Assay laboratories need to add up to four reagents to microplates without touching the wells, so that nothing carries over. Hand pipetting is too slow above 384 wells, and large robots take a whole bench. We need a benchtop liquid handling robot that one technician can lift, load and clean.

The seller is a small instrument maker that works sheet metal and machines light alloys. It has no budget for moulds or dies, and its folded sheet can stray by 0.5 mm over two bends. One fitter builds each machine.

The robot takes the customer's plates and screw-top tubes. A laptop sets the pattern over USB. Reagents may be solvents or biological, so air that has stood over them must be led away from both case and room. Moving parts work beside the user's hands.

| Item | Target or limit |
|---|---|
| Volume | 30 a year |
| Build cost | £4,500 at most |
| Plates | SLAS footprint, 127.76 × 85.48 mm; 96 to 3,456 wells; 14 to 45 mm high; up to 0.3 kg |
| Shots | 20 nL to 100 µL, within 0.25 mm of the well's centre |
| Reagents | four 50 mL tubes, 30 × 115 mm; 0.25 kg in all |
| Speed | one pass along 12 columns in 1 s |
| Space, with all travel and the machine's own hoses | 450 wide, 750 deep, 550 mm high |
| Mass | 18 kg at most |
| Supplies | 115/230 V, 150 W; laboratory air up to 7 bar |
| Safety | emergency stop; openings to drives shut to fingertips (ISO 13857) |

**Design reasoning**

**What the smallest well and the smallest shot demand**

A 3,456-well plate has wells 1.5 mm apart, so 0.25 mm is the whole error budget for plate seat, guides and drives. A 20 nL shot is too small to fall from a tip by its own weight, so it must be fired. Peristaltic or syringe pumps would leave it hanging. I press each reagent with regulated air to its own solenoid microvalve with a 125 µm nozzle, and opening time sets the volume.

The four nozzles stand 18 mm apart. That is 2, 4, 8 or 12 well pitches for 9, 4.5, 2.25 and 1.5 mm, so the nozzles line up with wells on every plate.

**Who moves, the plate or the head?**

Moving the plate both ways under a fixed head needs about 130 mm of travel under a 137 mm nest. The stage would have to cover some 267 mm of depth against drips, and a full plate would be shaken along both axes. Fixing the plate puts a third axis, with its rail and motor, on the end of an overhanging arm.

I split the motion. The plate moves across on a stage 119 mm deep, and the head moves lengthwise out of a narrow tower. The frame is a T.

- **Y:** home lies over the waste cup, and every nozzle must reach from there to the last column of a 3,456-well plate at 130.3 mm. Travel is 134 mm.
- **X:** wells and nozzles together need the plate's centre within 62.3 mm of the head's, and the cup needs 66.5 mm. The 200 mm of travel, from 104 mm left to 96 mm right, also brings the plate out beside the nozzles for loading. The nozzles must be raised for that: with Y at home the shelf's legs stand over the plate's rear edge, only 28 mm above its seat at Z's zero. Raised by 40 mm, they leave 23 mm over a 45 mm plate.
- **Z:** nozzles stand 172.5 mm above the bench and plates sit at 151 mm. Travel of 5 mm down and 40 mm up leaves 2.5 mm over a 14 mm plate and 16.5 mm over a 45 mm one.

**Drives that need no encoder**

X has to move at 250 mm/s between doses. A 2 mm lead screw would need 7,500 rpm for that, so X and Y get toothed belts. A 15-tooth, 3 mm pulley moves 45 mm a turn, which is 0.225 mm a full step and 0.014 mm at sixteen microsteps. A 0.48 N m motor on a 7.16 mm pitch radius pulls 67 N at most, or about 60 N after friction, and I rate it at 40 N running.

The head, slide and reagent are estimated at 4.2 kg. At 1.5 m/s² they need 6 N plus friction. The plate side, about 1.05 kg, needs less. The large reserve keeps the motors in step, so the cost aim is served by leaving encoders out. Optical switches give home.

Z carries about 1.5 kg, or 15 N, against a rated 50 N. A belt here would let the nozzles drop when power fails. A small motor with a 2 mm lead screw and a preloaded nut should hold them by drag and detent, without a brake, but this is untested.

**Keeping half a millimetre of folding error out of the aim**

A folded frame would spend the error budget twice over. The bed of each guide is therefore milled 6061-T6, located by dowels, with its rail in a milled groove. Two 6 mm dowels through base and deck square X to Y. Sheet metal covers, guards, or carries what needs no such accuracy, such as the electronics tray and the reagent shelf. Most covers are painted steel; splash shield, shelf and drive guards are stainless. Folded channels clear the frame by 0.5 mm a side over most of their length, and their screws draw them in.

The plate's seat has about 0.5 mm of play, so two leaf springs press the plate on datum pins with about 3 N.

**A nest outside, a drive inside**

The nest overhangs the stage in front. Its carriage reaches out through a wall slot by a tongue only 3 mm thick, so the slot can be 4 mm high. A leaning hand may put 60 N near the nest's far end, 94.5 mm from the tongue's row of screw and dowel holes. There 33 mm of its 52 mm width is left, so 5.7 N m on 33 × 3²/6 = 50 mm³ gives about 114 MPa, under half of the alloy's yield. A stalled Z axis presses harder: 100 N peak and 15 N of weight, 93 mm out, give 214 MPa, still under the yield of 276 MPa.

The arm is a channel that covers its own rail and belt. A hood on it fills the top cover's notch when the head runs out. A stainless guard closes the channel's end, and a shutter covers the Z slot from buffer to buffer.

The arm's two blocks stand 85 mm apart. Even if all 4.2 kg hung at the nozzles, 253 mm ahead of the front one, 41 N × 0.253 m = 10.4 N m would lift the rear block with only 122 N.

**Reagents that ride with their valves**

The shelf stands on the valve holder, so the liquid lines never flex. Each tube screws into a turned cap. A relief valve limits the air to 3.5 bar, which pushes on the 27.4 mm mouth with 590 mm² × 0.35 MPa = 206 N. An O-ring in a fixed groove seals the mouth with 20% squeeze, however hard the tube is turned.

A 6 mm tube, which the user fits, joins the rear air outlet to the manifold on the head. The regulator doesn't vent. Dump valve and relief valve blow off through a piped port on the right side, from which the user leads a tube to a trap or extraction.

A 2.6 mL cup behind the plate takes purge shots during a run. It stays this small so that it can ride on the nest. Priming and rinsing go into a one-well reservoir in the plate's place.

**Making thirty a year**

Without dies or moulds, covers are laser-cut and folded, structural pieces milled, and posts, caps and spacers turned. Welding is kept to the closed ends of the top cover and head. Motors, rails, belts, valves, fittings, controls and the 24 V supply are bought.

**Mains left, signals right**

The supply sits on the left of a tray and the controller on its right, facing a removable service panel with the laptop's USB socket. The pattern software is still to be written and tested. The tray draws out to that side. Mains enters through the panel below the tray, and one sheathed cord takes it across to the supply. One 14-core cable runs to the head through a looped conduit, with a clip at each end to take the drag. The emergency stop opens the drives' relay, resets the drivers and vents the air; only Start restores power.

**Building and servicing**

Uprights and posts go on the base first. The X and Y axes are each built on their own bed and lowered on. Shell, tray, top cover and head follow, then the side panel, and last the valves and shelf. Each belt is tensioned by a jack screw: a key reaches X's through a hole in the stage's left end, and Y's from the front, with the arm out, through a notch in the belt guard. Shelf, tubes and waste cup come off by hand.

**Check against the brief**

| Target | Verdict |
|---|---|
| 30 a year | Met; no piece needs a mould or die |
| £4,500 | Not costed; served by open-loop belt drives and folded covers; parts and labour must be priced before release |
| Plates | Met; reach 130.3 of 134 mm at the last column, heights as above, and 0.3 kg is 3 N of the tongue's 60 N |
| 20 nL to 100 µL | To be tested |
| Within 0.25 mm | To be tested; a microstep is 0.014 mm, but at 150 mm/s each millisecond of flight shifts a shot by 0.15 mm, so the controller must fire early |
| Four tubes, 0.25 kg | Weight met, as Z needs 15 N of its rated 50 N, which leaves 35 N for the tube guard; protection from a burst missed; fit on the tubes' necks and the tubes' strength at 3.5 bar to be tested |
| Pass in 1 s | Met by calculation for small shots fired on the move; 99 mm at 150 mm/s with ramps takes 0.76 s. Large shots need a stop at each well, and take longer |
| Space | Met; about 355 wide, 645 deep with the head out, and 510 mm high over the air tubes with the nozzles raised, without the loose bottle cap and its tubes that lie beside the machine; the user's 6 mm air tube isn't drawn, and must loop within the 105 mm of depth and 40 mm of height left |
| Mass | To be weighed on the first machine; rated at 16.4 kg, a sum of estimates, before the tube and finger guards |
| Supplies | Met; the controller's 24 V is fused at 5 A, or 120 W, for which a supply at least 80% efficient draws 150 W at most, and the air parts up to the regulator take 7 bar |
| Safety | Stop and openings met, fingers at the plate not yet guarded; slots straight to a drive are 4 mm at most, the arm's 4.5 mm key hole and the 5 mm gaps beside the arm have no bare drive within 30 mm, and the stop cuts drives and air |
| Reagent air led away | Met, once the user connects the exhaust tube |

These weak spots stay open. The machine can't be released without the tube guard and a finger guard, nor before the Y motor's current limit is set by the measured squeeze:

- **Lost steps:** without encoders they go unseen until the next homing. The controller must home before each plate and report an offset.
- **Z without power:** its hold rests on drag and detent, and must be tested with full tubes and the tube guard.
- **Shelf:** 60 N from a stalled Y axis at the shelf's end puts 60 × 112 = 6.7 N m on the near leg. If that leg takes it alone, the 30 mm³ of a 3 mm sheet would see 224 MPa, about the yield of 304. The shelf is therefore folded from 4 mm sheet, whose 20 × 4²/6 = 53 mm³ bring this to 126 MPa, for a little more weight on Z. It needs a load test.
- **Tube necks:** they differ between makes and must be measured before the caps are cut.
- **Tube burst:** screw-top tubes aren't sold to hold 3.5 bar. Each make must pass a water-pressure test with margin. The relief valve's flow must be shown to hold 3.5 bar if the regulator fails open at 7 bar. A clear guard round the tubes, itself tested, must catch a burst; this need is missed, as the model doesn't have the guard. Still to be worked out are a sheet that withstands both solvents and a burst, a floor above the hands that load a plate, a way past the shelf's legs and the liquid lines, and a mount that comes off by hand for a change of tubes. Z has to carry it all.
- **Lower pressure:** the user must turn the knob back and vent once.
- **Gap at the tower:** the head draws in with up to 67 N. A home 16 mm behind the cup would let it close to 12 mm from the tower's front. With home over the cup 28 mm are left, and 26 mm at the buffer, 2 mm past home, which clears a finger's 25 mm (ISO 13854). A hand is thicker and can still be squeezed, so hands must stay clear while the head moves. The controller limits the Y motor's current, to a value set on the first machine so that the measured squeeze on a hand meets IEC 61010-1. This may cost some reserve against lost steps.
- **Fingers at the plate:** Z can press a nozzle's tip on a finger with 115 N, and X can trap one against the shelf's legs. A screen, or a light curtain that stops the drives, must be worked out; the model has neither.
- **Solvents:** hydrocarbons swell the caps' EPDM O-rings, and some solvents attack the epoxy that bonds the spigots. The buyer must name the solvents before ring and bond are settled.

design.py (build123d, millimetres) builds the pieces and their assembly, and ends with product, the parts list, where each made piece names the folder of its shop programs. Its other words: bodies: what moves as one, the first standing still; joins: how the copies of a body hold; joints: a tree, each at 0 in the pose drawn; couples: gears, screws, belts and cables; cables: drawn only; order: each copy with the way it comes from, and how far; show: about six seconds of the product at work; beside: lies by the product; slings: cloth or cord fast to two bodies; yearly: how many are made in a year; spec: the ratings, loads, sizes and flows of such a product; drives: what moves each axis; tools: tool points with their payload; unit: two parts of one bought reducer or screw. Part 1 of 4:

FILE: design.py
"""Benchtop liquid handling robot: four pressure-fed microvalves on a Y-Z head, over a microplate nest on an X stage."""
import math

from build123d import *


# x runs across, y from the rear panel towards the stage, z up from the bench.
UP, DOWN, RIGHT, LEFT, FRONT, REAR = (0, 0, 1), (0, 0, -1), (1, 0, 0), (-1, 0, 0), (0, 1, 0), (0, -1, 0)


def mirrored(x, *rows):
    return [(side * x, row) for row in rows for side in (-1, 1)]


def around(centre, across, along):
    return [(centre[0] + i * across / 2, centre[1] + j * along / 2) for j in (-1, 1) for i in (-1, 1)]


def spaced(count, pitch, middle=0):
    return [middle + (k - (count - 1) / 2) * pitch for k in range(count)]


def at_x(x, points):
    return [(x, y, z) for y, z in points]


def at_y(y, points):
    return [(x, y, z) for x, z in points]


def at_z(z, points):
    return [(x, y, z) for x, y in points]


# ---- Threads, screw holes and fits
PITCH = {2: 0.4, 2.5: 0.45, 3: 0.5, 4: 0.7, 5: 0.8, 6: 1, 8: 1.25, 9.73: 0.907}
CLEARANCE = {2: 2.4, 2.5: 2.9, 3: 3.4, 4: 4.5, 5: 5.5, 6: 6.6}
COUNTERBORE = {3: 6, 4: 8, 5: 10}
CLINCH_HOLE = {3: 4.2, 4: 5.4}
G18 = 9.73  # G1/8, ISO 228
SEAT_PLAY, LEAD_IN, EDGE_BREAK = 0.1, 0.5, 0.3
COAT = 0.1  # room for the powder under a panel that is screwed flat on its seat
# A folded channel strays by 0.5 over two bends and its coat takes 0.15, so it goes on with 0.5 a side, and its screws spring the legs in.
# An M3 screw beyond a bend has a wide hole.
FOLD_PLAY, FOLD_HOLE = 0.5, 4
DOWEL_D, DOWEL_L, DOWEL_TIGHT, DOWEL_PLAY = 4, 16, 0.02, 0.05
DOWEL_PRESS, DOWEL_FIT = DOWEL_D - DOWEL_TIGHT, DOWEL_D + DOWEL_PLAY
DOWEL_SLIP = (DOWEL_FIT, 4.2)  # the first dowel locates, the second only clocks
LUG_T, TOOTH_WASHER_T, EARTH_NUT_H = 0.8, 0.5, 3.2  # ring terminal, serrated washer and all-metal nut M4

# ---- Tower
SHEET, BEND_R = 1.2, 1.5
TOWER_W, TOWER_L, TOWER_H = 120, 335, 361
SKIRT_Z, SEAM_Z, SEAM_GAP = 6, 302, 0.3
SHELL_L, SHELL_RETURN = 242, 7
TAB_W, TAB_TOP, TAB_GAP = 106, 308, 0.6
SHOULDER_R = 13.5
NOTCH_W, NOTCH_Y = 90, 290
COVER_LUG, LUG_FOOT, LUG_ROOM = (20, 22), 8, 36  # its foot lies so far under the screw, in a notch of beam and upright
COVER_PAD = (10, 20)  # lengths of seat and foot; the cover's free front ends spring over a pad of the beam under each screw
SHIELD_Y, SHIELD_T, SHIELD_R = 232.5, 1, 5
FRAME_W, BEAM_W = [TOWER_W - 2 * SHEET - 2 * play for play in (COAT, FOLD_PLAY)]
COLUMN_W, NECK_W = FRAME_W - 2 * SHIELD_T, BEAM_W - 2 * SHIELD_T
UPPER_VENTS, UPPER_VENT_L, VENT_W = spaced(9, 7, 263), 83, 3
LOWER_VENTS, LOWER_VENT_L, LOWER_VENT_Z = spaced(8, 7.7, 17.5), 48, 80.5
AIR_IN, AIR_OUT, AIR_HOLE_D = (-38, 31.5), (-22, 31.5), 16.5
REAR_SCREWS = mirrored(42, 155)
RATING_PLATE, RATING_AT = (50, 37, 0.5), (18, 33)
FRONT_SCREW_Z, COVER_SCREW_Y, COVER_SCREW_Z, SKIRT_SCREW_Z = (27, 149, 275), 313, 306, 11
SKIRT_SCREW_Y = (16, 82, 124)
SIDE_SCREW_Y, SIDE_SCREW_Z = 12.5, (130, 260)
TOWER_GLAND, GLAND_HOLE, GLAND_SEAT, GLAND_L = (20.5, 26), 20.5, 12, 29
CONDUIT_D, CONDUIT_ROOT, CONDUIT_BORE, CONDUIT_PITCH = 16, 13.2, 12, 3
CONDUIT_LOOP = [(14, 23, 403), (0, 13, 417), (-18, 0, 427), (-42, -12, 431), (-68, -20, 430), (-98, -22, 422), (-125, -16, 411), (-150, -2, 395), (-173, 24, 375),
                (-183, 58, 354), (-160, 128, 335), (-107, 175, 354), (-71, 196, 376), (-42, 224, 398)]

# ---- Controls on the left side, sockets on the right: (y, z)
START_AT, STOP_AT, PAUSE_AT = [(y, 264) for y in spaced(3, -39, 169)]
BUTTON_HOLE, STOP_HOLE, LEGEND_T = 16.2, 22.3, 0.8
BUTTON_PLATE = (112, 56, 2)
DISPLAY_AT, DISPLAY_WINDOW = (169, 198), (81, 28)
DISPLAY_SCREWS = around(DISPLAY_AT, 112, 63)
KNOB_AT, KNOB_D, KNOB_L, KNOB_R, REGULATOR_HOLE = (169, 143), 12, 14, 1.5, 8.2
KNOB_BORE, KNOB_BORE_L, KNOB_SCREW, KNOB_SCREW_Z, SPINDLE_FLAT = 4, 10, 2, 4.5, 1.5
SOCKET_Y, SOCKET_HOLE, LINK_HOLE = 30, 12.2, 16.2
SOCKET_FLAT = 5.3  # from the axis; it keeps fuse holder and sockets from turning
SPARE_AT, FUSE_AT, USB_AT, TRIGGER_AT, LINK_AT = [(SOCKET_Y, z) for z in (116.5, 97, 81, 65, 44)]
SOCKETS = [SPARE_AT, FUSE_AT, USB_AT, TRIGGER_AT]
INLET_AT, INLET_CUTOUT, INLET_DEPTH, INLET_PITCH = (135, 60), (47, 27.5), 40, 40  # IEC 60320 C14 with switch and fuse
INLET_SCREWS = [(INLET_AT[0], z) for z in spaced(2, INLET_PITCH, INLET_AT[1])]

# ---- Frame
FOOT_H, BASE_T, BEAM_T, BEAM_Z = 3, 12, 10, 300  # the beam backs the panels on both sides of the seam
BASE_TOP, BEAM_TOP = FOOT_H + BASE_T, BEAM_Z + BEAM_T
UPRIGHT_H = BEAM_Z - BASE_TOP
REAR_T, FRONT_T = 16, 10
REAR_Y, FRONT_Y = SHEET + REAR_T / 2, SHELL_L - FRONT_T / 2
REAR_BOLT_X, FRONT_BOLT_X, DOWEL_X = 50, 46, 28
UPRIGHT_BOLTS = mirrored(REAR_BOLT_X, REAR_Y) + mirrored(FRONT_BOLT_X, FRONT_Y)
BASE_DOWELS, BEAM_DOWELS, BEAM_DOWEL_DROP = mirrored(DOWEL_X, REAR_Y, FRONT_Y), [(-DOWEL_X, REAR_Y), (-DOWEL_X, FRONT_Y)], 5
BOLT_SINK, BOLT_THREAD, PANEL_THREAD = 5.5, 13, 7.5
BASE_FLOOR = 3
BASE_POCKETS = [((-47, 47), (25, 78)), ((2, 47), (86, 128)), ((2, 47), (152, 224)), ((-47, -6), (102, 168)), ((-45, 45), (250, 444)), ((-148, -74), (349, 434)), ((74, 148), (349, 434))]
FEET = mirrored(42, 34) + mirrored(140, 360, 434)
FAN_Z, FAN_PITCH, FAN_T, FAN_SEAT_T = 263, 50, 15, 5
REBATE_W, REBATE_DEPTH = 2, SHELL_RETURN + FOLD_PLAY - SHEET  # they clear the shell's bends and its return
FAN_SCREWS = around((0, FAN_Z), FAN_PITCH, FAN_PITCH)
Y_LEAD_HOLE, X_LEAD_HOLE, LEAD_HOLE_D = (-40, 26), (-145, 374), 12  # a three-pole plug passes
TRUNK_HOLE, TRUNK_HOLE_D = (38, 38), 20  # the head cable's plug passes end on
HARNESS_CLIP_AT = (52, 245)

# ---- Electronics tray and boards. Mains stays on the tray's left; every plug faces the service panel on its right.
TRAY_X, TRAY_Z, TRAY_H, TRAY_FLANGE = 6, 170, 122, 24
TRAY_SPAN = (SHEET + REAR_T, SHELL_L - FRONT_T)  # its flange seats on the front upright; its rear end laps on a bracket, with slots
TRAY_LAP, TRAY_END_GAP, TRAY_SLOT = 21, 7, 2
LAP_SCREWS = [(TRAY_SPAN[0] + 14, z) for z in spaced(2, 80, TRAY_Z)]
TRAY_SCREWS = [(22, z) for z in spaced(2, 110, TRAY_Z)]
SUPPLY_SIZE, SUPPLY_AT, SUPPLY_PITCH = (159, 97, 30), (120, TRAY_Z), (78, 66)
SUPPLY_SCREWS = around(SUPPLY_AT, *SUPPLY_PITCH)
CORD_CLIP_AT = (216.5, 119.5)
EARTH_AT, PANEL_EARTH_AT, SHELL_EARTH_AT, BASE_EARTH_AT = (209, 137), (80, 60), (10, RATING_AT[1]), (25, 140)
PCB_T, PCB_R, PCB_SCREW_HOLE, STANDOFF_L, PLUG_H, HEAD_PLUG_H = 1.6, 2, 3.2, 8, 7, 17.6
CONTROLLER, CONTROLLER_AT, CONTROLLER_HOLES = (160, 100), (134, TRAY_Z), around((0, 0), 150, 90) + [(-8, -34), (8, 34)]
CONTROLLER_X = TRAY_X + STANDOFF_L
CONTROLLER_POSTS = [(CONTROLLER_AT[0] + u, CONTROLLER_AT[1] + v) for u, v in CONTROLLER_HOLES]
CONTROLLER_PLUGS = {"fan": (-64, 43), "head": (-41, 41), "Y home": (-19, 43), "Y motor": (-5, 43), "pause": (9, 43), "stop": (20, 43), "display": (32, 43), "start": (44, 43),
                    "supply": (60, 43), "fuse": (71, -2), "link": (-62, -43), "trigger": (-50, -43), "pressure": (18, -43), "air": (30, -43), "X home": (42, -43), "X motor": (57, -43)}
USB_PLUG = (-80, -4)
VALVE_BOARD, VALVE_BOARD_Y, VALVE_BOARD_HOLES, BOARD_SPACER = (90, 54), 334, around((0, 0), 81, 45), 5
VALVE_BOARD_PLUGS = {"head": (-16, 19), "Z motor": (7, 22), "Z home": (22, 22), "valves": (40, 0)}

# ---- Air parts in the tower
FILTER_Y, FILTER_L = 90, 50
FILTER_SCREWS = [(x, FILTER_Y) for x in spaced(2, 24, AIR_IN[0])]
AIR_BLOCK, AIR_BLOCK_AT, AIR_GALLERY_Z = (24, 56, 20), (AIR_OUT[0], 169), 10
AIR_BLOCK_PORTS, AIR_BLOCK_SCREWS = spaced(3, 19, 29), [(13, y) for y in spaced(2, 36, 31)]  # a valve's side port swings past its neighbours as it is screwed in
DUMP_VALVE_D, DUMP_VALVE_H, RELIEF_D, RELIEF_H = 16, 40, 12, 28
VENT_Z, VENT_BOSS, VENT_THREAD = 10, 9, 5.5  # both valves blow off through an M5 port in their side
# The exhaust block lies behind the front shield, and its port looks out on the right
EXHAUST_X, EXHAUST_T, EXHAUST_H, EXHAUST_Z = (6, NECK_W / 2), 16, 24, BASE_TOP + AIR_BLOCK[2] + VENT_Z
EXHAUST_Y, EXHAUST_HOLE_D, EXHAUST_PORTS, EXHAUST_GRIP = SHELL_L + 10, 14, (12, 26), 10
EXHAUST_SCREWS = [(FRONT_BOLT_X, z) for z in spaced(2, 15, EXHAUST_Z)]
REGULATOR_W, REGULATOR_DEPTH = 24, 32
FITTING_L = 11.5

# ---- Stage
STAGE_W, STAGE_Y, STAGE_R, STAGE_H = 323, (337, 456), 7, 113.5
STAGE_MID = sum(STAGE_Y) / 2
LID_T, LID_SPIGOT, LID_SKIN, LID_OVERHANG, LID_EDGE_R = 4, 2, 2.5, 0.5, 2
LID_Z = STAGE_H - LID_T - LID_SPIGOT
LID_SCREWS = mirrored(139.5, 357, 445) + mirrored(33, 357)
PILLAR_L = 40
DECK_Z, DECK_W, DECK_Y = LID_Z - PILLAR_L - BEAM_T, 316, (350, 452)
DECK_TOP = DECK_Z + BEAM_T
DECK_POSTS, POST_D = mirrored(60, 360, 442), 16
DECK_DOWELS, DECK_DOWEL_D, DECK_DOWEL_L = mirrored(120, 442), 6, 60  # they square X to Y
WALL_END_Y, WALL_FRONT_X = (STAGE_Y[0] + 40, STAGE_Y[1] - 40), 60
GROMMET_Z, GROMMET_HOLE = 38, 20

# ---- Belt axes; heights from the bed's underside
# The belt bears 67 N. It is set to 20 N a run, which is 40 N on the motor's shaft, 14 mm from its face.
NEMA17, NEMA17_L, NEMA17_PITCH, PILOT_D, MOTOR_SINK, MOTOR_SCREW_SINK = 42, 40, 31, 22, 2, 3.5  # NEMA 17
PULLEY_TEETH, BELT_PITCH, PULLEY_R, PULLEY_HUB, WHEEL_FLANGE, PULLEY_Z = 15, 3, 6.78, 16, 18, 4.5  # HTD 3M
BELT_W, BELT_T, BELT_Z, GROOVE_D, GROOVE_SINK = 6, 1.2, 16, 1.9, 0.35
SLIDE_Z, RAIL_GROOVE, SHOULDER_W, SHOULDER_H = 25, 1, 3, 2  # each slide has a shoulder for its blocks' reference side
IDLER_W, IDLER_TAKE_UP = 8.6, 4
IDLER_RING_D, IDLER_SHIELD_D = 5, 7.2  # inner ring and shield of a ball bearing MR84ZZ, 4 x 8 x 3
IDLER_SPACER_BORE, IDLER_SPACER_H = 4.1, BELT_Z - IDLER_W / 2 - BEAM_T
IDLER_FOOT_D, IDLER_FOOT_H = 13, 1.1
IDLER_NOSE_ROOT = IDLER_RING_D + 2 * (IDLER_SPACER_H - IDLER_FOOT_H)
TENSIONER, TRACK, JACK_OFFSET = (12, 14, 5.8), (20, 14.2, 6), 6
JACK_Z = TRACK[2] - TENSIONER[2] / 2
CLAMP_L, CLAMP_H, CLAMP_BACK, CLAMP_LIP, CLAMP_SLOT, CLAMP_SLOT_H, CLAMP_TEETH = 25, 13, 3.5, 1.6, 1.3, 7.5, 8
CLAMP_SCREW_PITCH, CLAMP_BELT = 18, 5.1  # from the screws to the middle of the belt's back
CLAMP_OFFSET = PULLEY_R + BELT_T / 2 - CLAMP_BELT
CLAMP_GROOVES = [(x, CLAMP_BELT - CLAMP_SLOT / 2 - GROOVE_SINK) for x in spaced(CLAMP_TEETH, BELT_PITCH)]
BUFFER_D, BUFFER_STUD, OVERTRAVEL = 9, 6, 2
BUFFER_REACH = CLAMP_L / 2 + OVERTRAVEL + BUFFER_D / 2
SENSOR_PITCH, SENSOR_BASE = 19, 2.5
FLAG_T, FLAG_FOOT, FLAG_NOSE, FLAG_H, FLAG_W, FLAG_PITCH, FLAG_HOLE_Y = 1, 16, 15, 10, 11, 8, 7
FLAG_REACH = FLAG_FOOT / 2 + FLAG_NOSE - 1.5
# width, height, counterbore depth, hole pitch, length; block width, length, height, hole pattern, thread depth
RAIL_X = dict(w=12, h=8, sink=4.5, pitch=25, length=300, block=(27, 34.7, 13), holes=(15, 20), thread=3.5)  # MGN12C
RAIL_Y = dict(w=15, h=10, sink=4.5, pitch=40, length=280, block=(32, 42.1, 16), holes=(20, 25), thread=4)  # MGN15C
RAIL_Z = dict(w=9, h=6.5, sink=3.5, pitch=20, length=95, block=(20, 39.9, 10), holes=(16, 15), thread=3)  # MGN9H


def rail_holes(rail, middle=0):
    return spaced(round(rail["length"] / rail["pitch"]), rail["pitch"], middle)


# ---- X axis and nest
X_HOME, X_TRAVEL = -104, 200
X_RAIL_Y, X_BELT_Y, X_SENSOR_AT, X_MOTOR_X, X_IDLER_X, X_CLAMP_X, X_BLOCK_PITCH = 422, 396, (-128, 374), 138, -142.5, -2, 36
X_BUFFERS = [(X_HOME + X_CLAMP_X - BUFFER_REACH, X_BELT_Y), (X_HOME + X_CLAMP_X + X_TRAVEL + BUFFER_REACH, X_BELT_Y)]
CARRIAGE_Z, CARRIAGE_T, TONGUE_W, TONGUE_T, TONGUE_Y = DECK_Z + SLIDE_Z, 8, 52, 3, 453
CARRIAGE_PAD = SLIDE_Z - BEAM_T + RAIL_GROOVE - RAIL_X["block"][2]
X_BLOCK_SCREWS = [p for x in spaced(2, X_BLOCK_PITCH) for p in around((x, X_RAIL_Y), *RAIL_X["holes"])]
X_CLAMP_SCREWS = [(x, X_BELT_Y + CLAMP_OFFSET) for x in spaced(2, CLAMP_SCREW_PITCH, X_CLAMP_X)]
X_FLAG_X = X_SENSOR_AT[0] - X_HOME + FLAG_REACH
X_FLAG_SCREWS = [(x, X_SENSOR_AT[1] + FLAG_HOLE_Y) for x in spaced(2, FLAG_PITCH, X_FLAG_X)]
WALL_SLOT = (270, TONGUE_T + 1)  # 4 mm admit no fingertip (ISO 13857)
BRACKET_W, BRACKET_Y, BRACKET_T, STEM_Y = 66, (444, 530), 8, (459, 477)
BRACKET_Z, BRACKET_SCREWS, BRACKET_DOWELS = CARRIAGE_Z + CARRIAGE_T, mirrored(10, sum(STEM_Y) / 2), mirrored(21, sum(STEM_Y) / 2)
LEDGE_Y, LEDGE_Z, LEDGE_T, GUARD_T = 420, STAGE_H + LID_SPIGOT + 0.5, 3, 1  # the lid lifts off its walls and slides out under the ledge
GUARD_SCREWS = [(x, 427) for x in spaced(3, 24)]
NEST_Y, NEST_Z, NEST_SIZE, NEST_T, CORNER_H, CORNER_L = 504, 145, (95, 137), 6, 4, 24
CORNER_LEAD, LEAD_ANGLE = 1.5, 30  # corners, pins and springs all lead a plate in at this angle
PLATE, PLATE_SEAT, SEAT_R = (85.48, 127.76), (86, 128.3), 1.6  # ANSI/SLAS 1-2004 footprint, whose corners have R3.2
NEST_SCREWS = mirrored(27.5, 17) + [(0, -34)]
PIN_D, PIN_HOLE, PIN_L, PIN_TIP = 3, 3.03, 12, 0.5
NEST_PINS = [(-(PLATE_SEAT[0] + PIN_D) / 2, 48.5), (-35.5, (PLATE_SEAT[1] + PIN_D) / 2)]
CUP_AT, CUP_EAR, EAR_DROP = (-39.5, -77), 16, 6  # behind the plate, where every nozzle can purge during a run
# The cup's 2.6 mL take the purge shots of a run. The lines are primed and rinsed into a one-well reservoir that stands in the nest.
CUP_D, CUP_BORE, CUP_L, CUP_FLOOR, CUP_RIM, CUP_RIM_H, CUP_FUNNEL = 12, 10, 30, 1, 15, 3, 2
SPRING_T, SPRING_L, SPRING_H, SPRING_TAB, SPRING_LEAD = 0.5, 39, 5, 8, 6
SPRING_BITE = 1.2  # a plate bends each leaf so far, 23 mm from its screw, and is pressed on its datum pin with 3 N
SPRING_ROOTS, SPRING_HOLES = (-22, -34), (3, 8)

# ---- Y axis
Y_TRAVEL = 134  # at home the head stands 28 off the tower's front, and 26 at the buffer, which clears a finger (ISO 13854)
Y_RAIL_MID, Y_BLOCKS, Y_BELT_X, Y_MOTOR_Y, Y_IDLER_Y, Y_CLAMP_Y, Y_SENSOR_AT = 190, (89, 174), 27, 73, 313, 134, (-22, 56)
Y_BUFFERS = [(Y_BELT_X, Y_CLAMP_Y - BUFFER_REACH), (Y_BELT_X, Y_CLAMP_Y + Y_TRAVEL + BUFFER_REACH)]
ARM_W, ARM_Y, ARM_Z, ARM_WEB, ARM_FLOOR, ARM_SKIRT, ARM_WALL = 80, (68, 363), BEAM_Z + SLIDE_Z, 15, 4, 13, 3
ARM_TOP = ARM_Z + ARM_WEB
Y_BLOCK_SCREWS = [p for y in Y_BLOCKS for p in around((0, y), *RAIL_Y["holes"][::-1])]
Y_CLAMP_SCREWS = [(Y_BELT_X + CLAMP_OFFSET, y) for y in spaced(2, CLAMP_SCREW_PITCH, Y_CLAMP_Y)]
Y_FLAG_Y = Y_SENSOR_AT[1] + FLAG_REACH
Y_FLAG_SCREWS = [(Y_SENSOR_AT[0] - FLAG_HOLE_Y, y) for y in spaced(2, FLAG_PITCH, Y_FLAG_Y)]
BLOCK_GRIP, CLAMP_GRIP = 7, 4.5
KEY_HOLE, KEY_HOLE_D = (Y_BELT_X, 246), 4.5  # with the arm half out, a key reaches the idler's screw through the cover's notch
HOOD_Y, HOOD_T, HOOD_GAP, HOOD_Z = (145, 309.7), 1.5, 1.5, ARM_Z + 2  # the hood fills the cover's notch at every position of the arm
HOOD_SCREWS = [(y, ARM_Z + ARM_WEB / 2) for y in (166, 299)]
# The belt guard shuts the arm's channel at the beam's end, and leaves gaps of 3 mm at most (ISO 13857)
BELT_GUARD_W, BELT_GUARD_T, BELT_GUARD_Z = ARM_W - 2 * ARM_WALL - 3, 2, (BEAM_Z, ARM_Z - SHOULDER_H - 1)
BELT_GUARD_SCREWS, JACK_ROOM = mirrored(18, COVER_SCREW_Z), 8

# ---- Head
HEAD_W, HEAD_Y, HEAD_LEG_Y, HEAD_Z, HEAD_LEG_Z, HEAD_TOP = 97, (303, 409), 363, 364.5, 257, 450
HEAD_SHEET, HEAD_R, HEAD_THROAT_R = 1.5, 7, 3
HEAD_INSIDE = HEAD_W - 2 * HEAD_SHEET - 2 * FOLD_PLAY
SHUTTER_T, SHUTTER_GAP, SHUTTER_LAP, SLOT_PLAY = 1.2, 1.5, 6, 2  # shutter and floor keep fingers out of the Z drive
FLOOR_T, FLOOR_GAP = 1, 1
BACK_Y, BACK_T, BACK_Z = 364, 8, (260, 400)
HEAD_SCREWS = [(BACK_Y + BACK_T / 2, z) for z in (267.5, 390)]
HEAD_GLAND, HEAD_HOLES = (-30, 406.5), [(0, 422.5), (0, 440.5)]
MOUNT_W, MOUNT_Y, MOUNT_STEP, MOUNT_FLANGE_Z, MOUNT_FLANGE_T, MOUNT_FLOOR = 84, (310, 350), 13, 365, 8, 5
MOUNT_TOP = MOUNT_FLANGE_Z + MOUNT_FLANGE_T
MOUNT_SCREWS, MOUNT_DOWELS = mirrored(26, 321, 339), mirrored(26, 330)
BACK_SCREWS = mirrored(28, ARM_TOP + MOUNT_STEP / 2, MOUNT_TOP - MOUNT_FLANGE_T / 2)
BACK_DOWELS, HEAD_CLIP_X = mirrored(37, ARM_TOP + MOUNT_STEP / 2), -37.5
MANIFOLD, MANIFOLD_Y, GALLERY_Y = (90, 41, 15), 307, 20
MANIFOLD_PORTS, MANIFOLD_SCREWS, MANIFOLD_SINK = spaced(4, 20, -4), mirrored(35, 8), 2.6
ELBOW_RISE = 14
SOCKET_H, SOCKET_FRONT, SOCKET_SCREW_X, SOCKET_PITCH = 14, 378, 30, 12
SOCKET_Z, SOCKET_LEAD, SOCKET_LEAD_HOLE = BACK_Z[0] - FLOOR_T, (20, 375.5), 5

# ---- Z axis
Z_RANGE, Z_LEAD, Z_OVERTRAVEL, LEAD_NUT_D, LEAD_NUT_L, LEAD_NUT_FLANGE = (-5, 40), 2, (0.5, 1.5), 7, 9, 3
Z_RAIL_MID, Z_BLOCK_Z, Z_SCREW_Y = 312.5, 292, 393
Z_CARRIAGE_W, Z_CARRIAGE_Y, Z_CARRIAGE_Z = 24, (BACK_Y + BACK_T - RAIL_GROOVE + RAIL_Z["block"][2], HEAD_Y[1] + SHUTTER_GAP), (276, 322)
Z_STOP_X, Z_STOP_Y = (-22, -RAIL_Z["block"][0] / 2), (374.5, 387)  # the carriage's rib lies on its block's side, and runs between two buffers
Z_BUFFERS = [(Z_STOP_X[0] + BUFFER_D / 2, z + travel + way * (over + BUFFER_D / 2)) for z, travel, over, way in zip(Z_CARRIAGE_Z, Z_RANGE, Z_OVERTRAVEL, (-1, 1))]
Z_BLOCK_SCREWS, Z_BLOCK_GRIP = around((0, Z_BLOCK_Z), *RAIL_Z["holes"][::-1]), 7.5
NUT_SCREWS = mirrored(6.5, Z_SCREW_Y)
Z_BRACKET_Z, Z_BRACKET_T, Z_BRACKET_W, Z_BRACKET_L = 381, 7, 64, 35
Z_BRACKET_SCREWS = mirrored(27, Z_BRACKET_Z + Z_BRACKET_T / 2)
NEMA11, NEMA11_L, NEMA11_PITCH, LEAD_SCREW_L = 28, 45, 23, 100  # NEMA 11
Z_SENSOR_X, Z_FLAG_Z = 18.5, 312
Z_FLAG_SCREWS = [(Z_SCREW_Y - FLAG_HOLE_Y, z) for z in spaced(2, FLAG_PITCH, Z_FLAG_Z)]
Z_ARM_Y, Z_ARM_T, Z_ARM_WAIST, Z_ARM_SCREWS, Z_ARM_DOWELS = Z_CARRIAGE_Y[1] + SHUTTER_T, 8, 12, [(0, 289), (0, 309)], [(0, 281), (0, 317)]
Z_LOWEST, Z_HIGHEST = Z_RANGE[0] - Z_OVERTRAVEL[0], Z_RANGE[1] + Z_OVERTRAVEL[1]
HEAD_SLOT_W, HEAD_SLOT_TOP = Z_CARRIAGE_W + 2 * SLOT_PLAY, Z_CARRIAGE_Z[1] + Z_HIGHEST + SLOT_PLAY
SHUTTER_W, SHUTTER_Z = HEAD_SLOT_W + 2 * SHUTTER_LAP, (SOCKET_Z - Z_HIGHEST, HEAD_SLOT_TOP + SHUTTER_LAP - Z_LOWEST)  # it covers the slot from buffer to buffer

# ---- Valves, shelf and reagent tubes
VALVE_Y, VALVES_X, VALVE_BORE = 427, spaced(4, 18), 6
HOLDER_W, HOLDER_Y, HOLDER_Z, HOLDER_H = 80, (417, 436), 179, 32
HOLDER_SEAT = Z_ARM_Y + Z_ARM_T - HOLDER_Y[0]
HOLDER_SCREWS, HOLDER_GRUB_Z = [(0, z) for z in spaced(2, 16, HOLDER_Z + HOLDER_H / 2)], 195
NOZZLE_Z, VALVE_HEAD, VALVE_NUT = 172.5, 10, 10
THUMB_SCREWS = [(425, 186), (425, 201)]
SHELF_Y, SHELF_Z, SHELF_W, SHELF_DEPTH = 427, 322, 204, 54
SHELF_T, SHELF_R, SHELF_LEGS = 4, 4, (60, 80)
SHELF_APRON, SHELF_ARCH, SHELF_KNEE, SHELF_JOGGLE = 16, 51, 89, 17
SHELF_WINDOWS, SHELF_WINDOW_D = [(x, -26.5) for x in spaced(3, 54)], 25
EAR_H, EAR_END = 30, -8
CAP_Y, CAPS_X, CAP_D, CAP_H, CAP_SPIGOT, CAP_DROP = 460, spaced(4, 54), 36, 25.5, 34.2, 4
CAP_AIR, CAP_LINE, CAP_TURNS = 8, 7, (55, 0, 0, 0)
CAP_CEILING, CAP_SEAT, CAP_RELIEF = 16, 3, 4.5
# The user's 50 mL screw-top tubes, 30 x 115, drawn screwed home with their rims on the spigots' flanges
TUBE_L, TUBE_NECK, TUBE_WALL, RIM_Z = 115, 29.4, 1, CAP_CEILING - CAP_SEAT
TUBE_MOUTH = TUBE_NECK - 2 * TUBE_WALL
NECK_CREST, NECK_PITCH, NECK_ANGLE, NECK_TIP, NECK_THREAD = 31.6, 3, 30, 0.9, (3, 12)  # the tubes' moulded trapezoid thread, measured down from the rim
CAP_CORE, CAP_ROOT, CAP_GROOVE = TUBE_NECK + 0.4, NECK_CREST + 0.4, NECK_TIP + 0.2  # its counterpart in the cap
CAP_THREAD_Z = RIM_Z - NECK_THREAD[1] - 3 * NECK_PITCH + 0.15  # the groove starts here; the tube's thread bears on its lower flank
# The spigot carries an O-ring 24 x 2 into the tube's mouth. Its piston groove squeezes the ring by a fifth and is filled to 73%, however hard the tube is turned
SEAL_BORE, SEAL_CORD, SEAL_GROOVE_W, SEAL_ROOT = 24, 2, 2.7, TUBE_MOUTH - 2 * 1.6
SPIGOT_FLANGE, SPIGOT_D, SPIGOT_BORE, SPIGOT_LAND, SPIGOT_L = CAP_CORE - 0.08, TUBE_MOUTH - 0.3, 21, 1.3, 6
LINE_D, LINE_HOLE = 1.6, 1.8
PORT_D, PORT_PITCH, PORT_CORE, PORT_THREAD, PORT_DEPTH = 6.35, 0.907, 5.45, 6.5, 8  # 1/4-28 UNF flat-bottom port

# ---- Bottle cap that lies beside the machine
BOTTLE_CAP_AT, BOTTLE_CAP_TURN, BOTTLE_CAP_D, BOTTLE_CAP_H = (-196, 415), 20, 54, 25  # GL45


# ================================================================ Features

BELOW, ABOVE = (Align.CENTER, Align.CENTER, Align.MAX), (Align.CENTER, Align.CENTER, Align.MIN)


def place(point, way=UP, along=None):
    """The location whose z points along way."""
    return Plane(origin=point, x_dir=along, z_dir=way).location


def wall_plane(y):
    """Sketch plane with x and z as its axes; it extrudes to the rear."""
    return Plane.XZ.offset(-y)


def block(xs, ys, zs, mode=Mode.ADD):
    with Locations((min(xs), min(ys), min(zs))):
        Box(abs(xs[1] - xs[0]), abs(ys[1] - ys[0]), abs(zs[1] - zs[0]), align=Align.MIN, mode=mode)


def span(size, middle=0):
    return (middle - size / 2, middle + size / 2)


def disc(d, z0, z1, mode=Mode.ADD):
    with Locations((0, 0, z0)):
        Cylinder(d / 2, z1 - z0, align=ABOVE, mode=mode)


def hexagon(across_flats, z0, z1, mode=Mode.ADD):
    with BuildSketch(Plane.XY.offset(z0)) as section:
        RegularPolygon(across_flats / 2, 6, major_radius=False)
    extrude(section.sketch, z1 - z0, mode=mode)


def outline(corners, plane=Plane.XY):
    """A closed sketch through corners (u, v), or (u, v, radius) where they are rounded."""
    with BuildSketch(plane) as sketch:
        ring = [c[:2] for c in corners]
        area = sum(a[0] * b[1] - a[1] * b[0] for a, b in zip(ring, ring[1:] + ring[:1]))
        Polygon(*(ring if area > 0 else ring[::-1]), align=None)
        for u, v, *radius in corners:
            if radius and radius[0]:
                fillet(sketch.vertices().sort_by_distance((u, v, 0))[0], radius[0])
    return sketch.sketch


def symmetric(half):
    """The corners of the right half, and their mirror images."""
    return half + [(-c[0], *c[1:]) for c in half[::-1]]


def rounded(us, vs, radius, plane=Plane.XY):
    return outline([(us[0], vs[0], radius), (us[1], vs[0], radius), (us[1], vs[1], radius), (us[0], vs[1], radius)], plane)


def folded(line, thickness, radius, plane=Plane.XY):
    """The section of a sheet whose middle follows line, bent at the given inside radius."""
    points = [Vector(*p) for p in line]
    ways = [(b - a).normalized() for a, b in zip(points, points[1:])]
    sides = {1: [], -1: []}
    for point, come, go in zip(points, ways[:1] + ways, ways + ways[-1:]):
        mitre = Vector(-come.Y - go.Y, come.X + go.X) / (1 + come.dot(go)) * thickness / 2
        turn = come.cross(go).Z
        for side, corners in sides.items():
            corner = point + mitre * side
            corners.append((corner.X, corner.Y, 0 if abs(turn) < 1e-6 else radius if turn * side > 0 else radius + thickness))
    return outline(sides[1] + sides[-1][::-1], plane)


def turned(profile, mode=Mode.ADD):
    """Revolves corners (radius, z) about z."""
    revolve(outline(profile, Plane.XZ), Axis.Z, mode=mode)


def holes(points, way, d, depth):
    """Plain holes that start on a face which looks along way."""
    with Locations(*[place(p, way) for p in points]):
        Cylinder(d / 2, depth, align=BELOW, mode=Mode.SUBTRACT)


def tapped(points, way, size, depth):
    """Blind tapped holes, drilled three pitches deeper than the thread."""
    holes(points, way, size, depth)
    holes(points, way, round(size - PITCH[size], 2), depth + 3 * PITCH[size])


def counterbored(points, way, size, sink, depth):
    holes(points, way, CLEARANCE[size], depth)
    holes(points, way, COUNTERBORE[size], sink)


def chamfered(points, way, d, size):
    """A 90 degree mouth on holes of diameter d."""
    with Locations(*[place(p, way) for p in points]):
        Cone(d / 2, d / 2 + size, size, align=BELOW, mode=Mode.SUBTRACT)


def countersunk(points, way, size, depth):
    holes(points, way, CLEARANCE[size], depth)
    chamfered(points, way, CLEARANCE[size], (2.24 * size - CLEARANCE[size]) / 2)


def slots(points, length, width, angle, plane, depth):
    with BuildSketch(plane) as sketch:
        with Locations(*points):
            SlotOverall(length, width, rotation=angle)
    extrude(sketch.sketch, -depth, mode=Mode.SUBTRACT)


def pocket(us, vs, radius, plane, depth):
    extrude(rounded(us, vs, radius, plane), -depth, mode=Mode.SUBTRACT)


def liquid_port(point, way):
    """The nut presses its ferrule on the flat floor, and the ferrule grips the line."""
    holes([point], way, PORT_D, PORT_THREAD)
    holes([point], way, PORT_CORE, PORT_DEPTH)


def ribs(count, radius, width, height, z0, z1, mode=Mode.ADD):
    with Locations((0, 0, z0)):
        with PolarLocations(radius, count):
            Box(2 * height, width, z1 - z0, align=ABOVE, mode=mode)


def lowered(points, z):
    """Points (u, z) measured from a piece's lower edge at z."""
    return [(u, v - z) for u, v in points]


def dowel_holes(z, way, count):
    """In an upright's end."""
    for point, d in zip(at_z(z, mirrored(DOWEL_X, 0)), DOWEL_SLIP[:count]):
        holes([point], way, d, DOWEL_L / 2 + 2)
        chamfered([point], way, d, LEAD_IN)


def hole_and_slot(points, way, dowel, depth):
    """For a pair of dowels: the reamed hole locates, and the slot, along their line, clocks."""
    holes(points[:1], way, dowel + DOWEL_PLAY, depth)
    slots([(0, 0)], dowel + 1.5, dowel + DOWEL_PLAY, 0, Plane(points[1], Vector(points[1]) - Vector(points[0]), way), depth)


def neck_thread(root, crest, tip, z, turns, mode, pitch=NECK_PITCH):
    """A right-hand trapezoid ridge that rises from z on the x axis."""
    foot = tip / 2 + abs(crest - root) / 2 * math.tan(math.radians(NECK_ANGLE / 2))
    with BuildPart(mode=Mode.PRIVATE) as turn:
        with BuildLine() as path:
            Helix(pitch, pitch, crest / 2)
        sweep(outline([(root / 2, -foot), (crest / 2, -tip / 2), (crest / 2, tip / 2), (root / 2, foot)], Plane.XZ), path.line, is_frenet=True)
    for k in range(turns):
        add(Pos(0, 0, z + k * pitch) * turn.part, mode=mode)


def belt_drive_holes(drive, motor, idler, end, buffers, sensor_screws):
    """What a belt axis needs in its 10 mm bed: motor seat, tensioner, buffers and home switch. Motor, idler and the bed's end lie along the drive's x."""
    def level(z):
        return Plane(drive * Pos(0, 0, z))

    def points(z, *spots):
        return [level(z).from_local_coords(p) for p in spots]

    pocket(span(NEMA17 + 1, motor), span(NEMA17 + 1), 4, level(MOTOR_SINK), MOTOR_SINK)
    holes(points(BEAM_T, (motor, 0)), UP, PILOT_D + SEAT_PLAY, BEAM_T)
    chamfered(points(MOTOR_SINK, (motor, 0)), DOWN, PILOT_D + SEAT_PLAY, EDGE_BREAK)
    counterbored(points(BEAM_T, *around((motor, 0), NEMA17_PITCH, NEMA17_PITCH)), UP, 3, MOTOR_SCREW_SINK, BEAM_T)
    slots([(idler, 0)], CLEARANCE[4] + IDLER_TAKE_UP, CLEARANCE[4], 0, level(BEAM_T), BEAM_T)
    pocket(span(TRACK[0], idler), span(TRACK[1], JACK_OFFSET / 2), 3.2, level(TRACK[2]), TRACK[2])
    holes(points(JACK_Z, (end, JACK_OFFSET)), -level(0).x_dir, CLEARANCE[3], idler - end)
    holes(at_z(BEAM_T, buffers), UP, 4, BEAM_T)
    holes(at_z(BEAM_T, sensor_screws), UP, 3, BEAM_T)


X_BED, Y_BED, BEAM_END = place((0, X_BELT_Y, 0)), place((Y_BELT_X, 0, 0), UP, REAR), TOWER_L - SHEET - 2 * FOLD_PLAY
X_SENSOR_SCREWS = [(X_SENSOR_AT[0], y) for y in spaced(2, SENSOR_PITCH, X_SENSOR_AT[1])]
Y_SENSOR_SCREWS = [(x, Y_SENSOR_AT[1]) for x in spaced(2, SENSOR_PITCH, Y_SENSOR_AT[0])]
Z_SENSOR_SCREWS = [(Z_SENSOR_X, y) for y in spaced(2, SENSOR_PITCH, Z_SCREW_Y)]
BASE_AIR_SCREWS = [(AIR_BLOCK_AT[0] + x, AIR_BLOCK_AT[1] + y) for x, y in AIR_BLOCK_SCREWS]
SKIRT_SCREWS = [(y, SKIRT_SCREW_Z) for y in SKIRT_SCREW_Y]
FRONT_SCREWS = [(FRONT_Y, z) for z in FRONT_SCREW_Z]
SIDE_SCREWS = [(SIDE_SCREW_Y, z) for z in SIDE_SCREW_Z]


# ================================================================ Frame

def make_base():
    """T-shaped plate under tower and stage. Origin: underside, at the rear panel's middle."""
    half, inside = STAGE_W / 2 - SHEET - FOLD_PLAY, STAGE_R - SHEET
    rear, front = STAGE_Y[0] + SHEET + FOLD_PLAY, STAGE_Y[1] - SHEET - COAT
    heel = FRAME_W / 2 - 2 * FOLD_PLAY  # clear of the shell's return
    with BuildPart() as base:
        extrude(outline(symmetric([(heel, SHEET, 3), (heel, SHELL_RETURN + 1), (FRAME_W / 2, SHELL_RETURN + 6), (FRAME_W / 2, SHIELD_Y - 14), (NECK_W / 2, SHIELD_Y - 4), (NECK_W / 2, rear),
                                   (half, rear, inside), (half, front, inside)])), BASE_T)
        holes(at_z(0, mirrored(NECK_W / 2 + 4, rear - 4)), DOWN, 13, BASE_T)  # reliefs in the inside corners
        for xs, ys in BASE_POCKETS:
            pocket(xs, ys, 10, Plane.XY.offset(BASE_T), BASE_T - BASE_FLOOR)
        counterbored(at_z(0, UPRIGHT_BOLTS + DECK_POSTS), DOWN, 5, BOLT_SINK, BASE_T)
        holes(at_z(0, BASE_DOWELS), DOWN, DOWEL_PRESS, BASE_T)
        holes(at_z(0, DECK_DOWELS), DOWN, DECK_DOWEL_D - DOWEL_TIGHT, BASE_T)
        holes(at_z(0, FILTER_SCREWS + BASE_AIR_SCREWS), DOWN, 3, BASE_T)
        counterbored(at_z(0, [BASE_EARTH_AT]), DOWN, 4, BOLT_SINK, BASE_T)  # the main earth bolt; its seats are left bare
        for side, way in ((-1, LEFT), (1, RIGHT)):
            tapped(at_x(side * FRAME_W / 2, lowered(SKIRT_SCREWS, FOOT_H)), way, 3, PANEL_THREAD)
            tapped([(side * half, y, SKIRT_SCREW_Z - FOOT_H) for y in WALL_END_Y], way, 3, PANEL_THREAD)
        tapped(at_y(front, mirrored(WALL_FRONT_X, SKIRT_SCREW_Z - FOOT_H)), FRONT, 3, PANEL_THREAD)
    return base.part


def make_rear_upright():
    """Carries beam, fan, air ports and the rear panel. Origin: middle of its foot."""
    rear, front = span(REAR_T)
    with BuildPart() as upright:
        block(span(FRAME_W), span(REAR_T), (0, UPRIGHT_H))
        for side in (-1, 1):
            block((side * FRAME_W / 2, side * (FRAME_W / 2 - REBATE_W)), (rear, rear + REBATE_DEPTH), (0, UPRIGHT_H), Mode.SUBTRACT)
        block(span(LUG_ROOM), (rear, rear + REBATE_DEPTH), (FAN_Z - BASE_TOP, UPRIGHT_H), Mode.SUBTRACT)
        pocket(span(UPPER_VENT_L + 5), span(64, FAN_Z - BASE_TOP), 7, wall_plane(rear), REAR_T - FAN_SEAT_T)
        holes([(0, rear, FAN_Z - BASE_TOP)], REAR, 56, REAR_T)
        pocket((LOWER_VENTS[0] - 3, LOWER_VENTS[-1] + 2), span(LOWER_VENT_L + 8, LOWER_VENT_Z - BASE_TOP), 7, wall_plane(rear), REAR_T)
        for xs, zs in (((-46, 14), (153, 205)), ((-46, 14), (102, 130)), ((-46, -21), (34, 94)), (span(22, SHELL_EARTH_AT[0]), span(22, SHELL_EARTH_AT[1] - BASE_TOP))):
            pocket(xs, zs, 7, wall_plane(rear), REAR_T)
        tapped(at_y(front, lowered([HARNESS_CLIP_AT], BASE_TOP)), FRONT, 3, PANEL_THREAD)
        holes(at_y(rear, lowered(FAN_SCREWS, BASE_TOP)), REAR, 4, REAR_T)
        holes(at_y(rear, lowered(REAR_SCREWS, BASE_TOP)), REAR, 6, REAR_T)
        holes(at_y(rear, lowered([AIR_IN, AIR_OUT], BASE_TOP)), REAR, 5, REAR_T)
        holes(at_y(rear, lowered(TRAY_SCREWS, BASE_TOP)), REAR, 4, REAR_T)  # bare threads, which bond the upright to the earthed tray
        for z, way in ((0, DOWN), (UPRIGHT_H, UP)):
            tapped(at_z(z, mirrored(REAR_BOLT_X, 0)), way, 5, BOLT_THREAD)
        dowel_holes(0, DOWN, 2)
        dowel_holes(UPRIGHT_H, UP, 1)
        tapped([(FRAME_W / 2, y - REAR_Y, z - BASE_TOP) for y, z in SIDE_SCREWS], RIGHT, 3, PANEL_THREAD)
    return upright.part


def make_front_upright():
    """Carries the beam, the shield and the panels' front edges. Origin: middle of its foot."""
    rear = -FRONT_T / 2
    with BuildPart() as upright:
        block(span(COLUMN_W), span(FRONT_T), (0, UPRIGHT_H))
        for window in ((15, 90), (112, 198), (222, 265)):
            pocket(span(72), window, 7, wall_plane(rear), FRONT_T)
        holes(at_y(rear, lowered(TRAY_SCREWS, BASE_TOP)), REAR, 4, FRONT_T)
        holes(at_y(rear, lowered(EXHAUST_SCREWS, BASE_TOP)), REAR, 3, FRONT_T)
        for z, way, dowels in ((0, DOWN, 2), (UPRIGHT_H, UP, 1)):
            tapped(at_z(z, mirrored(FRONT_BOLT_X, 0)), way, 5, BOLT_THREAD)
            dowel_holes(z, way, dowels)
        for side, way in ((-1, LEFT), (1, RIGHT)):
            tapped([(side * COLUMN_W / 2, 0, z - BASE_TOP) for z in FRONT_SCREW_Z], way, 3, PANEL_THREAD - 1.5)
    return upright.part

def make_y_beam():
    """Bed of the Y axis. Origin: underside, at the rear panel's middle."""
    seat, foot = [span(length, COVER_SCREW_Y) for length in COVER_PAD]
    with BuildPart() as beam:
        extrude(outline(symmetric([(BEAM_W / 2, SHEET + FOLD_PLAY, 3), (BEAM_W / 2, foot[0]), (FRAME_W / 2, seat[0]), (FRAME_W / 2, seat[1]), (BEAM_W / 2, foot[1]), (BEAM_W / 2, BEAM_END, 3)])), BEAM_T)
        pocket(span(LUG_ROOM), (-15, SHEET + REBATE_DEPTH), 7, Plane.XY.offset(BEAM_T), BEAM_T)  # clears the top cover's lug and its nut
        pocket(span(RAIL_Y["w"] + SEAT_PLAY), (Y_RAIL_MID - RAIL_Y["length"] / 2 - 8, BEAM_END + 8), 7, Plane.XY.offset(BEAM_T), RAIL_GROOVE)
        holes([(0, y, BEAM_T) for y in rail_holes(RAIL_Y, Y_RAIL_MID)], UP, 3, BEAM_T)
        counterbored(at_z(BEAM_T, UPRIGHT_BOLTS), UP, 5, BOLT_SINK, BEAM_T)
        holes(at_z(BEAM_T, BEAM_DOWELS), UP, DOWEL_PRESS, BEAM_T)
        belt_drive_holes(Y_BED, -Y_MOTOR_Y, -Y_IDLER_Y, -BEAM_END, Y_BUFFERS, Y_SENSOR_SCREWS)
        holes(at_z(BEAM_T, [Y_LEAD_HOLE]), UP, LEAD_HOLE_D, BEAM_T)
        holes(at_z(BEAM_T, [TRUNK_HOLE]), UP, TRUNK_HOLE_D, BEAM_T)
        for side, way in ((-1, LEFT), (1, RIGHT)):
            tapped([(side * FRAME_W / 2, COVER_SCREW_Y, COVER_SCREW_Z - BEAM_Z)], way, 3, PANEL_THREAD)
        tapped(at_y(BEAM_END, lowered(BELT_GUARD_SCREWS, BEAM_Z)), FRONT, 3, PANEL_THREAD)
    return beam.part


def make_x_deck():
    """Bed of the X axis. Origin: underside, at the rear panel's middle."""
    with BuildPart() as deck:
        extrude(rounded(span(DECK_W), DECK_Y, 6), BEAM_T)
        block(span(DECK_W), span(RAIL_X["w"] + SEAT_PLAY, X_RAIL_Y), (BEAM_T - RAIL_GROOVE, BEAM_T), Mode.SUBTRACT)
        pocket(span(200), (370, 406), 7, Plane.XY.offset(BEAM_T), BEAM_T)
        holes([(x, X_RAIL_Y, BEAM_T) for x in rail_holes(RAIL_X)], UP, 3, BEAM_T)
        counterbored(at_z(BEAM_T, DECK_POSTS), UP, 5, BOLT_SINK, BEAM_T)
        holes(at_z(BEAM_T, LID_SCREWS), UP, 3, BEAM_T)
        hole_and_slot(at_z(BEAM_T, DECK_DOWELS), UP, DECK_DOWEL_D, BEAM_T)
        belt_drive_holes(X_BED, X_MOTOR_X, X_IDLER_X, -DECK_W / 2, X_BUFFERS, X_SENSOR_SCREWS)
        holes(at_z(BEAM_T, [X_LEAD_HOLE]), UP, LEAD_HOLE_D, BEAM_T)
    return deck.part


def make_deck_post():
    length, r = DECK_Z - BASE_TOP, POST_D / 2
    with BuildPart() as post:
        turned([(0, 0), (r - LEAD_IN, 0), (r, LEAD_IN), (r, length - LEAD_IN), (r - LEAD_IN, length), (0, length)])
        tapped([(0, 0, 0)], DOWN, 5, BOLT_THREAD)
        tapped([(0, 0, length)], UP, 5, BOLT_THREAD)
    return post.part


def make_tray():
    """Holds the supply on its left and the controller on its right, and draws out to the right. Origin: left face, rear panel, mid height."""
    rear, front = TRAY_SPAN[0] + TRAY_END_GAP, TRAY_SPAN[1] - SHEET / 2
    with BuildPart() as tray:
        extrude(folded([(SHEET / 2, rear), (SHEET / 2, front), (TRAY_FLANGE, front)], SHEET, BEND_R), TRAY_H / 2, both=True)
        holes([(x - TRAY_X, TRAY_SPAN[1], z - TRAY_Z) for x, z in TRAY_SCREWS], FRONT, FOLD_HOLE + 1, SHEET)
        slots(lowered(LAP_SCREWS, TRAY_Z), CLEARANCE[4] + TRAY_SLOT, CLEARANCE[4], 0, Plane.YZ.offset(SHEET), SHEET)
        holes(at_x(0, lowered(SUPPLY_SCREWS, TRAY_Z)), LEFT, CLEARANCE[3], SHEET)
        holes(at_x(0, lowered(CONTROLLER_POSTS + [CORD_CLIP_AT], TRAY_Z)), LEFT, CLINCH_HOLE[3], SHEET)
        holes(at_x(0, lowered([EARTH_AT], TRAY_Z)), LEFT, 4, SHEET)
    return tray.part


def make_tray_bracket():
    """Angle on the rear upright; the tray laps on its leg. Origin: the tray's left face, on the upright, mid height."""
    with BuildPart() as bracket:
        extrude(folded([(TRAY_FLANGE, SHEET / 2), (-SHEET / 2, SHEET / 2), (-SHEET / 2, TRAY_LAP)], SHEET, BEND_R), TRAY_H / 2, both=True)
        holes([(x - TRAY_X, 0, z - TRAY_Z) for x, z in TRAY_SCREWS], REAR, FOLD_HOLE + 1, SHEET)
        holes([(0, y - TRAY_SPAN[0], z - TRAY_Z) for y, z in LAP_SCREWS], RIGHT, CLINCH_HOLE[4], SHEET)
    return bracket.part


def circuit_board(size, screws):
    with BuildPart() as board:
        extrude(rounded(span(size[0]), span(size[1]), PCB_R), PCB_T)
        holes(at_z(0, screws), DOWN, PCB_SCREW_HOLE, PCB_T)
    return board.part


def make_controller_board():
    return circuit_board(CONTROLLER, CONTROLLER_HOLES)


def make_valve_board():
    return circuit_board(VALVE_BOARD, VALVE_BOARD_HOLES)


def make_air_block():
    """Joins dump valve, relief valve, transducer and outlet. Origin: underside, rear end, under the gallery."""
    width, length, height = AIR_BLOCK
    with BuildPart() as air_block:
        block((-6, width - 6), (0, length), (0, height))
        holes([(0, 0, AIR_GALLERY_Z)], REAR, 4.2, AIR_BLOCK_PORTS[-1] + 3)
        holes([(0, 0, AIR_GALLERY_Z)], REAR, 5, 6)
        holes([(0, y, height) for y in AIR_BLOCK_PORTS], UP, 4.2, height - AIR_GALLERY_Z)
        holes([(0, y, height) for y in AIR_BLOCK_PORTS], UP, 5, 6)
        counterbored(at_z(height, AIR_BLOCK_SCREWS), UP, 3, height - 10, height)
    return air_block.part


def make_exhaust_block():
    """Takes the vents of dump valve and relief valve out of the case by one port. Origin: its seat on the front upright, level with the gallery, at the tower's middle."""
    (left, right), gallery = EXHAUST_X, EXHAUST_Y - SHELL_L
    ports = [(x, 0, 0) for x in EXHAUST_PORTS]
    with BuildPart() as exhaust:
        block(EXHAUST_X, (0, EXHAUST_T), span(EXHAUST_H))
        holes([(right, gallery, 0)], RIGHT, 4.2, right - left - 3.5)
        holes([(right, gallery, 0)], RIGHT, 5, 6)
        holes(ports, REAR, 4.2, gallery - 1)
        holes(ports, REAR, 5, 6)
        counterbored(at_y(EXHAUST_T, lowered(EXHAUST_SCREWS, EXHAUST_Z)), FRONT, 3, EXHAUST_T - EXHAUST_GRIP, EXHAUST_T)
    return exhaust.part


# ================================================================ Tower covers

def make_tower_shell():
    """Rear panel and left side in one. Origin: lower edge of the rear panel, in the middle."""
    mid, side = (TOWER_W - SHEET) / 2, -TOWER_W / 2
    rear = wall_plane(0)
    with BuildPart() as shell:
        extrude(folded([(-mid, SHELL_L), (-mid, SHEET / 2), (mid, SHEET / 2), (mid, SHELL_RETURN)], SHEET, BEND_R), SEAM_Z - SKIRT_Z)
        extrude(outline(symmetric([(TAB_W / 2, SEAM_Z - SKIRT_Z), (TAB_W / 2, TAB_TOP - SKIRT_Z, 1.5)]), rear), -SHEET)
        slots([(0, COVER_SCREW_Z - SKIRT_Z + 3)], CLEARANCE[4] + 6, CLEARANCE[4], 90, rear, SHEET)
        slots([(0, z - SKIRT_Z) for z in UPPER_VENTS], UPPER_VENT_L, VENT_W, 0, rear, SHEET)
        slots([(x, LOWER_VENT_Z - SKIRT_Z) for x in LOWER_VENTS], LOWER_VENT_L, VENT_W, 90, rear, SHEET)
        holes(at_y(0, lowered([AIR_IN, AIR_OUT], SKIRT_Z)), REAR, AIR_HOLE_D, SHEET)
        holes(at_y(0, lowered(REAR_SCREWS, SKIRT_Z)), REAR, CLEARANCE[6], SHEET)
        holes(at_y(0, lowered([SHELL_EARTH_AT], SKIRT_Z)), REAR, 4, SHEET)  # earth stud, under the rating plate
        holes(at_x(side, lowered(SKIRT_SCREWS + FRONT_SCREWS, SKIRT_Z)), LEFT, FOLD_HOLE, SHEET)
        holes(at_x(side, lowered(DISPLAY_SCREWS, SKIRT_Z)), LEFT, CLEARANCE[3], SHEET)
        holes(at_x(side, lowered([START_AT, PAUSE_AT], SKIRT_Z)), LEFT, BUTTON_HOLE, SHEET)
        holes(at_x(side, lowered([STOP_AT], SKIRT_Z)), LEFT, STOP_HOLE, SHEET)
        holes(at_x(side, lowered([KNOB_AT], SKIRT_Z)), LEFT, REGULATOR_HOLE, SHEET)
        pocket(span(DISPLAY_WINDOW[0], DISPLAY_AT[0]), span(DISPLAY_WINDOW[1], DISPLAY_AT[1] - SKIRT_Z), 1, Plane.YZ.offset(side + SHEET), SHEET)
    return shell.part


def make_side_panel():
    """Service panel with the mains inlet and the sockets. Origin: outer face, lower edge, at the rear panel."""
    with BuildPart() as panel:
        extrude(rounded((SHELL_RETURN + SEAM_GAP, SHELL_L), (0, SEAM_Z - SKIRT_Z), 1, Plane.YZ), -SHEET)
        holes(at_x(0, lowered(SKIRT_SCREWS + FRONT_SCREWS + SIDE_SCREWS + INLET_SCREWS, SKIRT_Z)), RIGHT, CLEARANCE[3], SHEET)
        with BuildSketch(Plane.YZ) as keyed:
            with Locations(*lowered(SOCKETS, SKIRT_Z)):
                Circle(SOCKET_HOLE / 2)
            with Locations(*[(y + SOCKET_FLAT + COAT, z) for y, z in lowered(SOCKETS, SKIRT_Z)]):
                Rectangle(2, SOCKET_HOLE, align=(Align.MIN, Align.CENTER), mode=Mode.SUBTRACT)
        extrude(keyed.sketch, -SHEET, mode=Mode.SUBTRACT)
        holes(at_x(0, lowered([LINK_AT], SKIRT_Z)), RIGHT, LINK_HOLE, SHEET)
        holes(at_x(0, lowered([PANEL_EARTH_AT], SKIRT_Z)), RIGHT, 4, SHEET)
        pocket(span(INLET_CUTOUT[0], INLET_AT[0]), span(INLET_CUTOUT[1], INLET_AT[1] - SKIRT_Z), 1, Plane.YZ, SHEET)
    return panel.part


def make_front_shield():
    """Stainless splash shield round the tower's front. Origin: lower edge, middle of the front face."""
    t = SHIELD_T
    mid, rear = (TOWER_W - t) / 2 - SHEET, SHIELD_Y - TOWER_L
    with BuildPart() as shield:
        extrude(folded([(-mid, rear), (-mid, -t / 2), (mid, -t / 2), (mid, rear)], t, SHIELD_R), BEAM_Z - SEAM_GAP - SKIRT_Z)
        block(span(TOWER_W), (-SHIELD_R - 3 * t, 0), (0, BASE_TOP + SEAM_GAP - SKIRT_Z), Mode.SUBTRACT)
        holes([(-TOWER_W / 2, y - TOWER_L, z - SKIRT_Z) for y, z in FRONT_SCREWS], LEFT, FOLD_HOLE, TOWER_W)
        holes([(mid + t / 2, EXHAUST_Y - TOWER_L, EXHAUST_Z - SKIRT_Z)], RIGHT, EXHAUST_HOLE_D, t)
        holes([(0, 0, GROMMET_Z - SKIRT_Z)], FRONT, GROMMET_HOLE, t)
    return shield.part


def make_top_cover():
    """Origin: on the seam, at the rear panel's middle."""
    mid, height = (TOWER_W - SHEET) / 2, TOWER_H - SEAM_Z
    with BuildPart() as cover:
        extrude(folded([(-mid, 0), (-mid, height - SHEET / 2), (mid, height - SHEET / 2), (mid, 0)], SHEET, SHOULDER_R - SHEET, wall_plane(SHEET)), 2 * SHEET - TOWER_L)
        pocket(span(NOTCH_W), (NOTCH_Y, TOWER_L + 5), 2, Plane.XY.offset(height), SHEET)
        holes(at_z(height, [TOWER_GLAND]), UP, GLAND_HOLE, SHEET)
        holes([(-TOWER_W / 2, COVER_SCREW_Y, COVER_SCREW_Z - SEAM_Z)], LEFT, FOLD_HOLE, TOWER_W)
    return cover.part


def make_cover_end():
    """Welded over the top cover's rear end; its step takes the rear panel's tab."""
    step_x, step_z = TAB_W / 2 + TAB_GAP, TAB_TOP + TAB_GAP - SEAM_Z
    with BuildPart() as end:
        extrude(outline(symmetric([(step_x, step_z, 1.5), (step_x, TAB_GAP, 1), (TOWER_W / 2, TAB_GAP), (TOWER_W / 2, TOWER_H - SEAM_Z, SHOULDER_R)]), Plane.XZ), -SHEET)
    return end.part


def make_cover_lug():
    """Welded inside the cover's end; the rear screw draws it, by its clinch nut, on the shell's tab. Origin: rear face, on the screw."""
    width, height = COVER_LUG
    with BuildPart() as lug:
        extrude(rounded(span(width), (-LUG_FOOT, height - LUG_FOOT), 2, Plane.XZ), -SHEET)
        holes([(0, 0, 0)], REAR, CLINCH_HOLE[4], SHEET)
    return lug.part
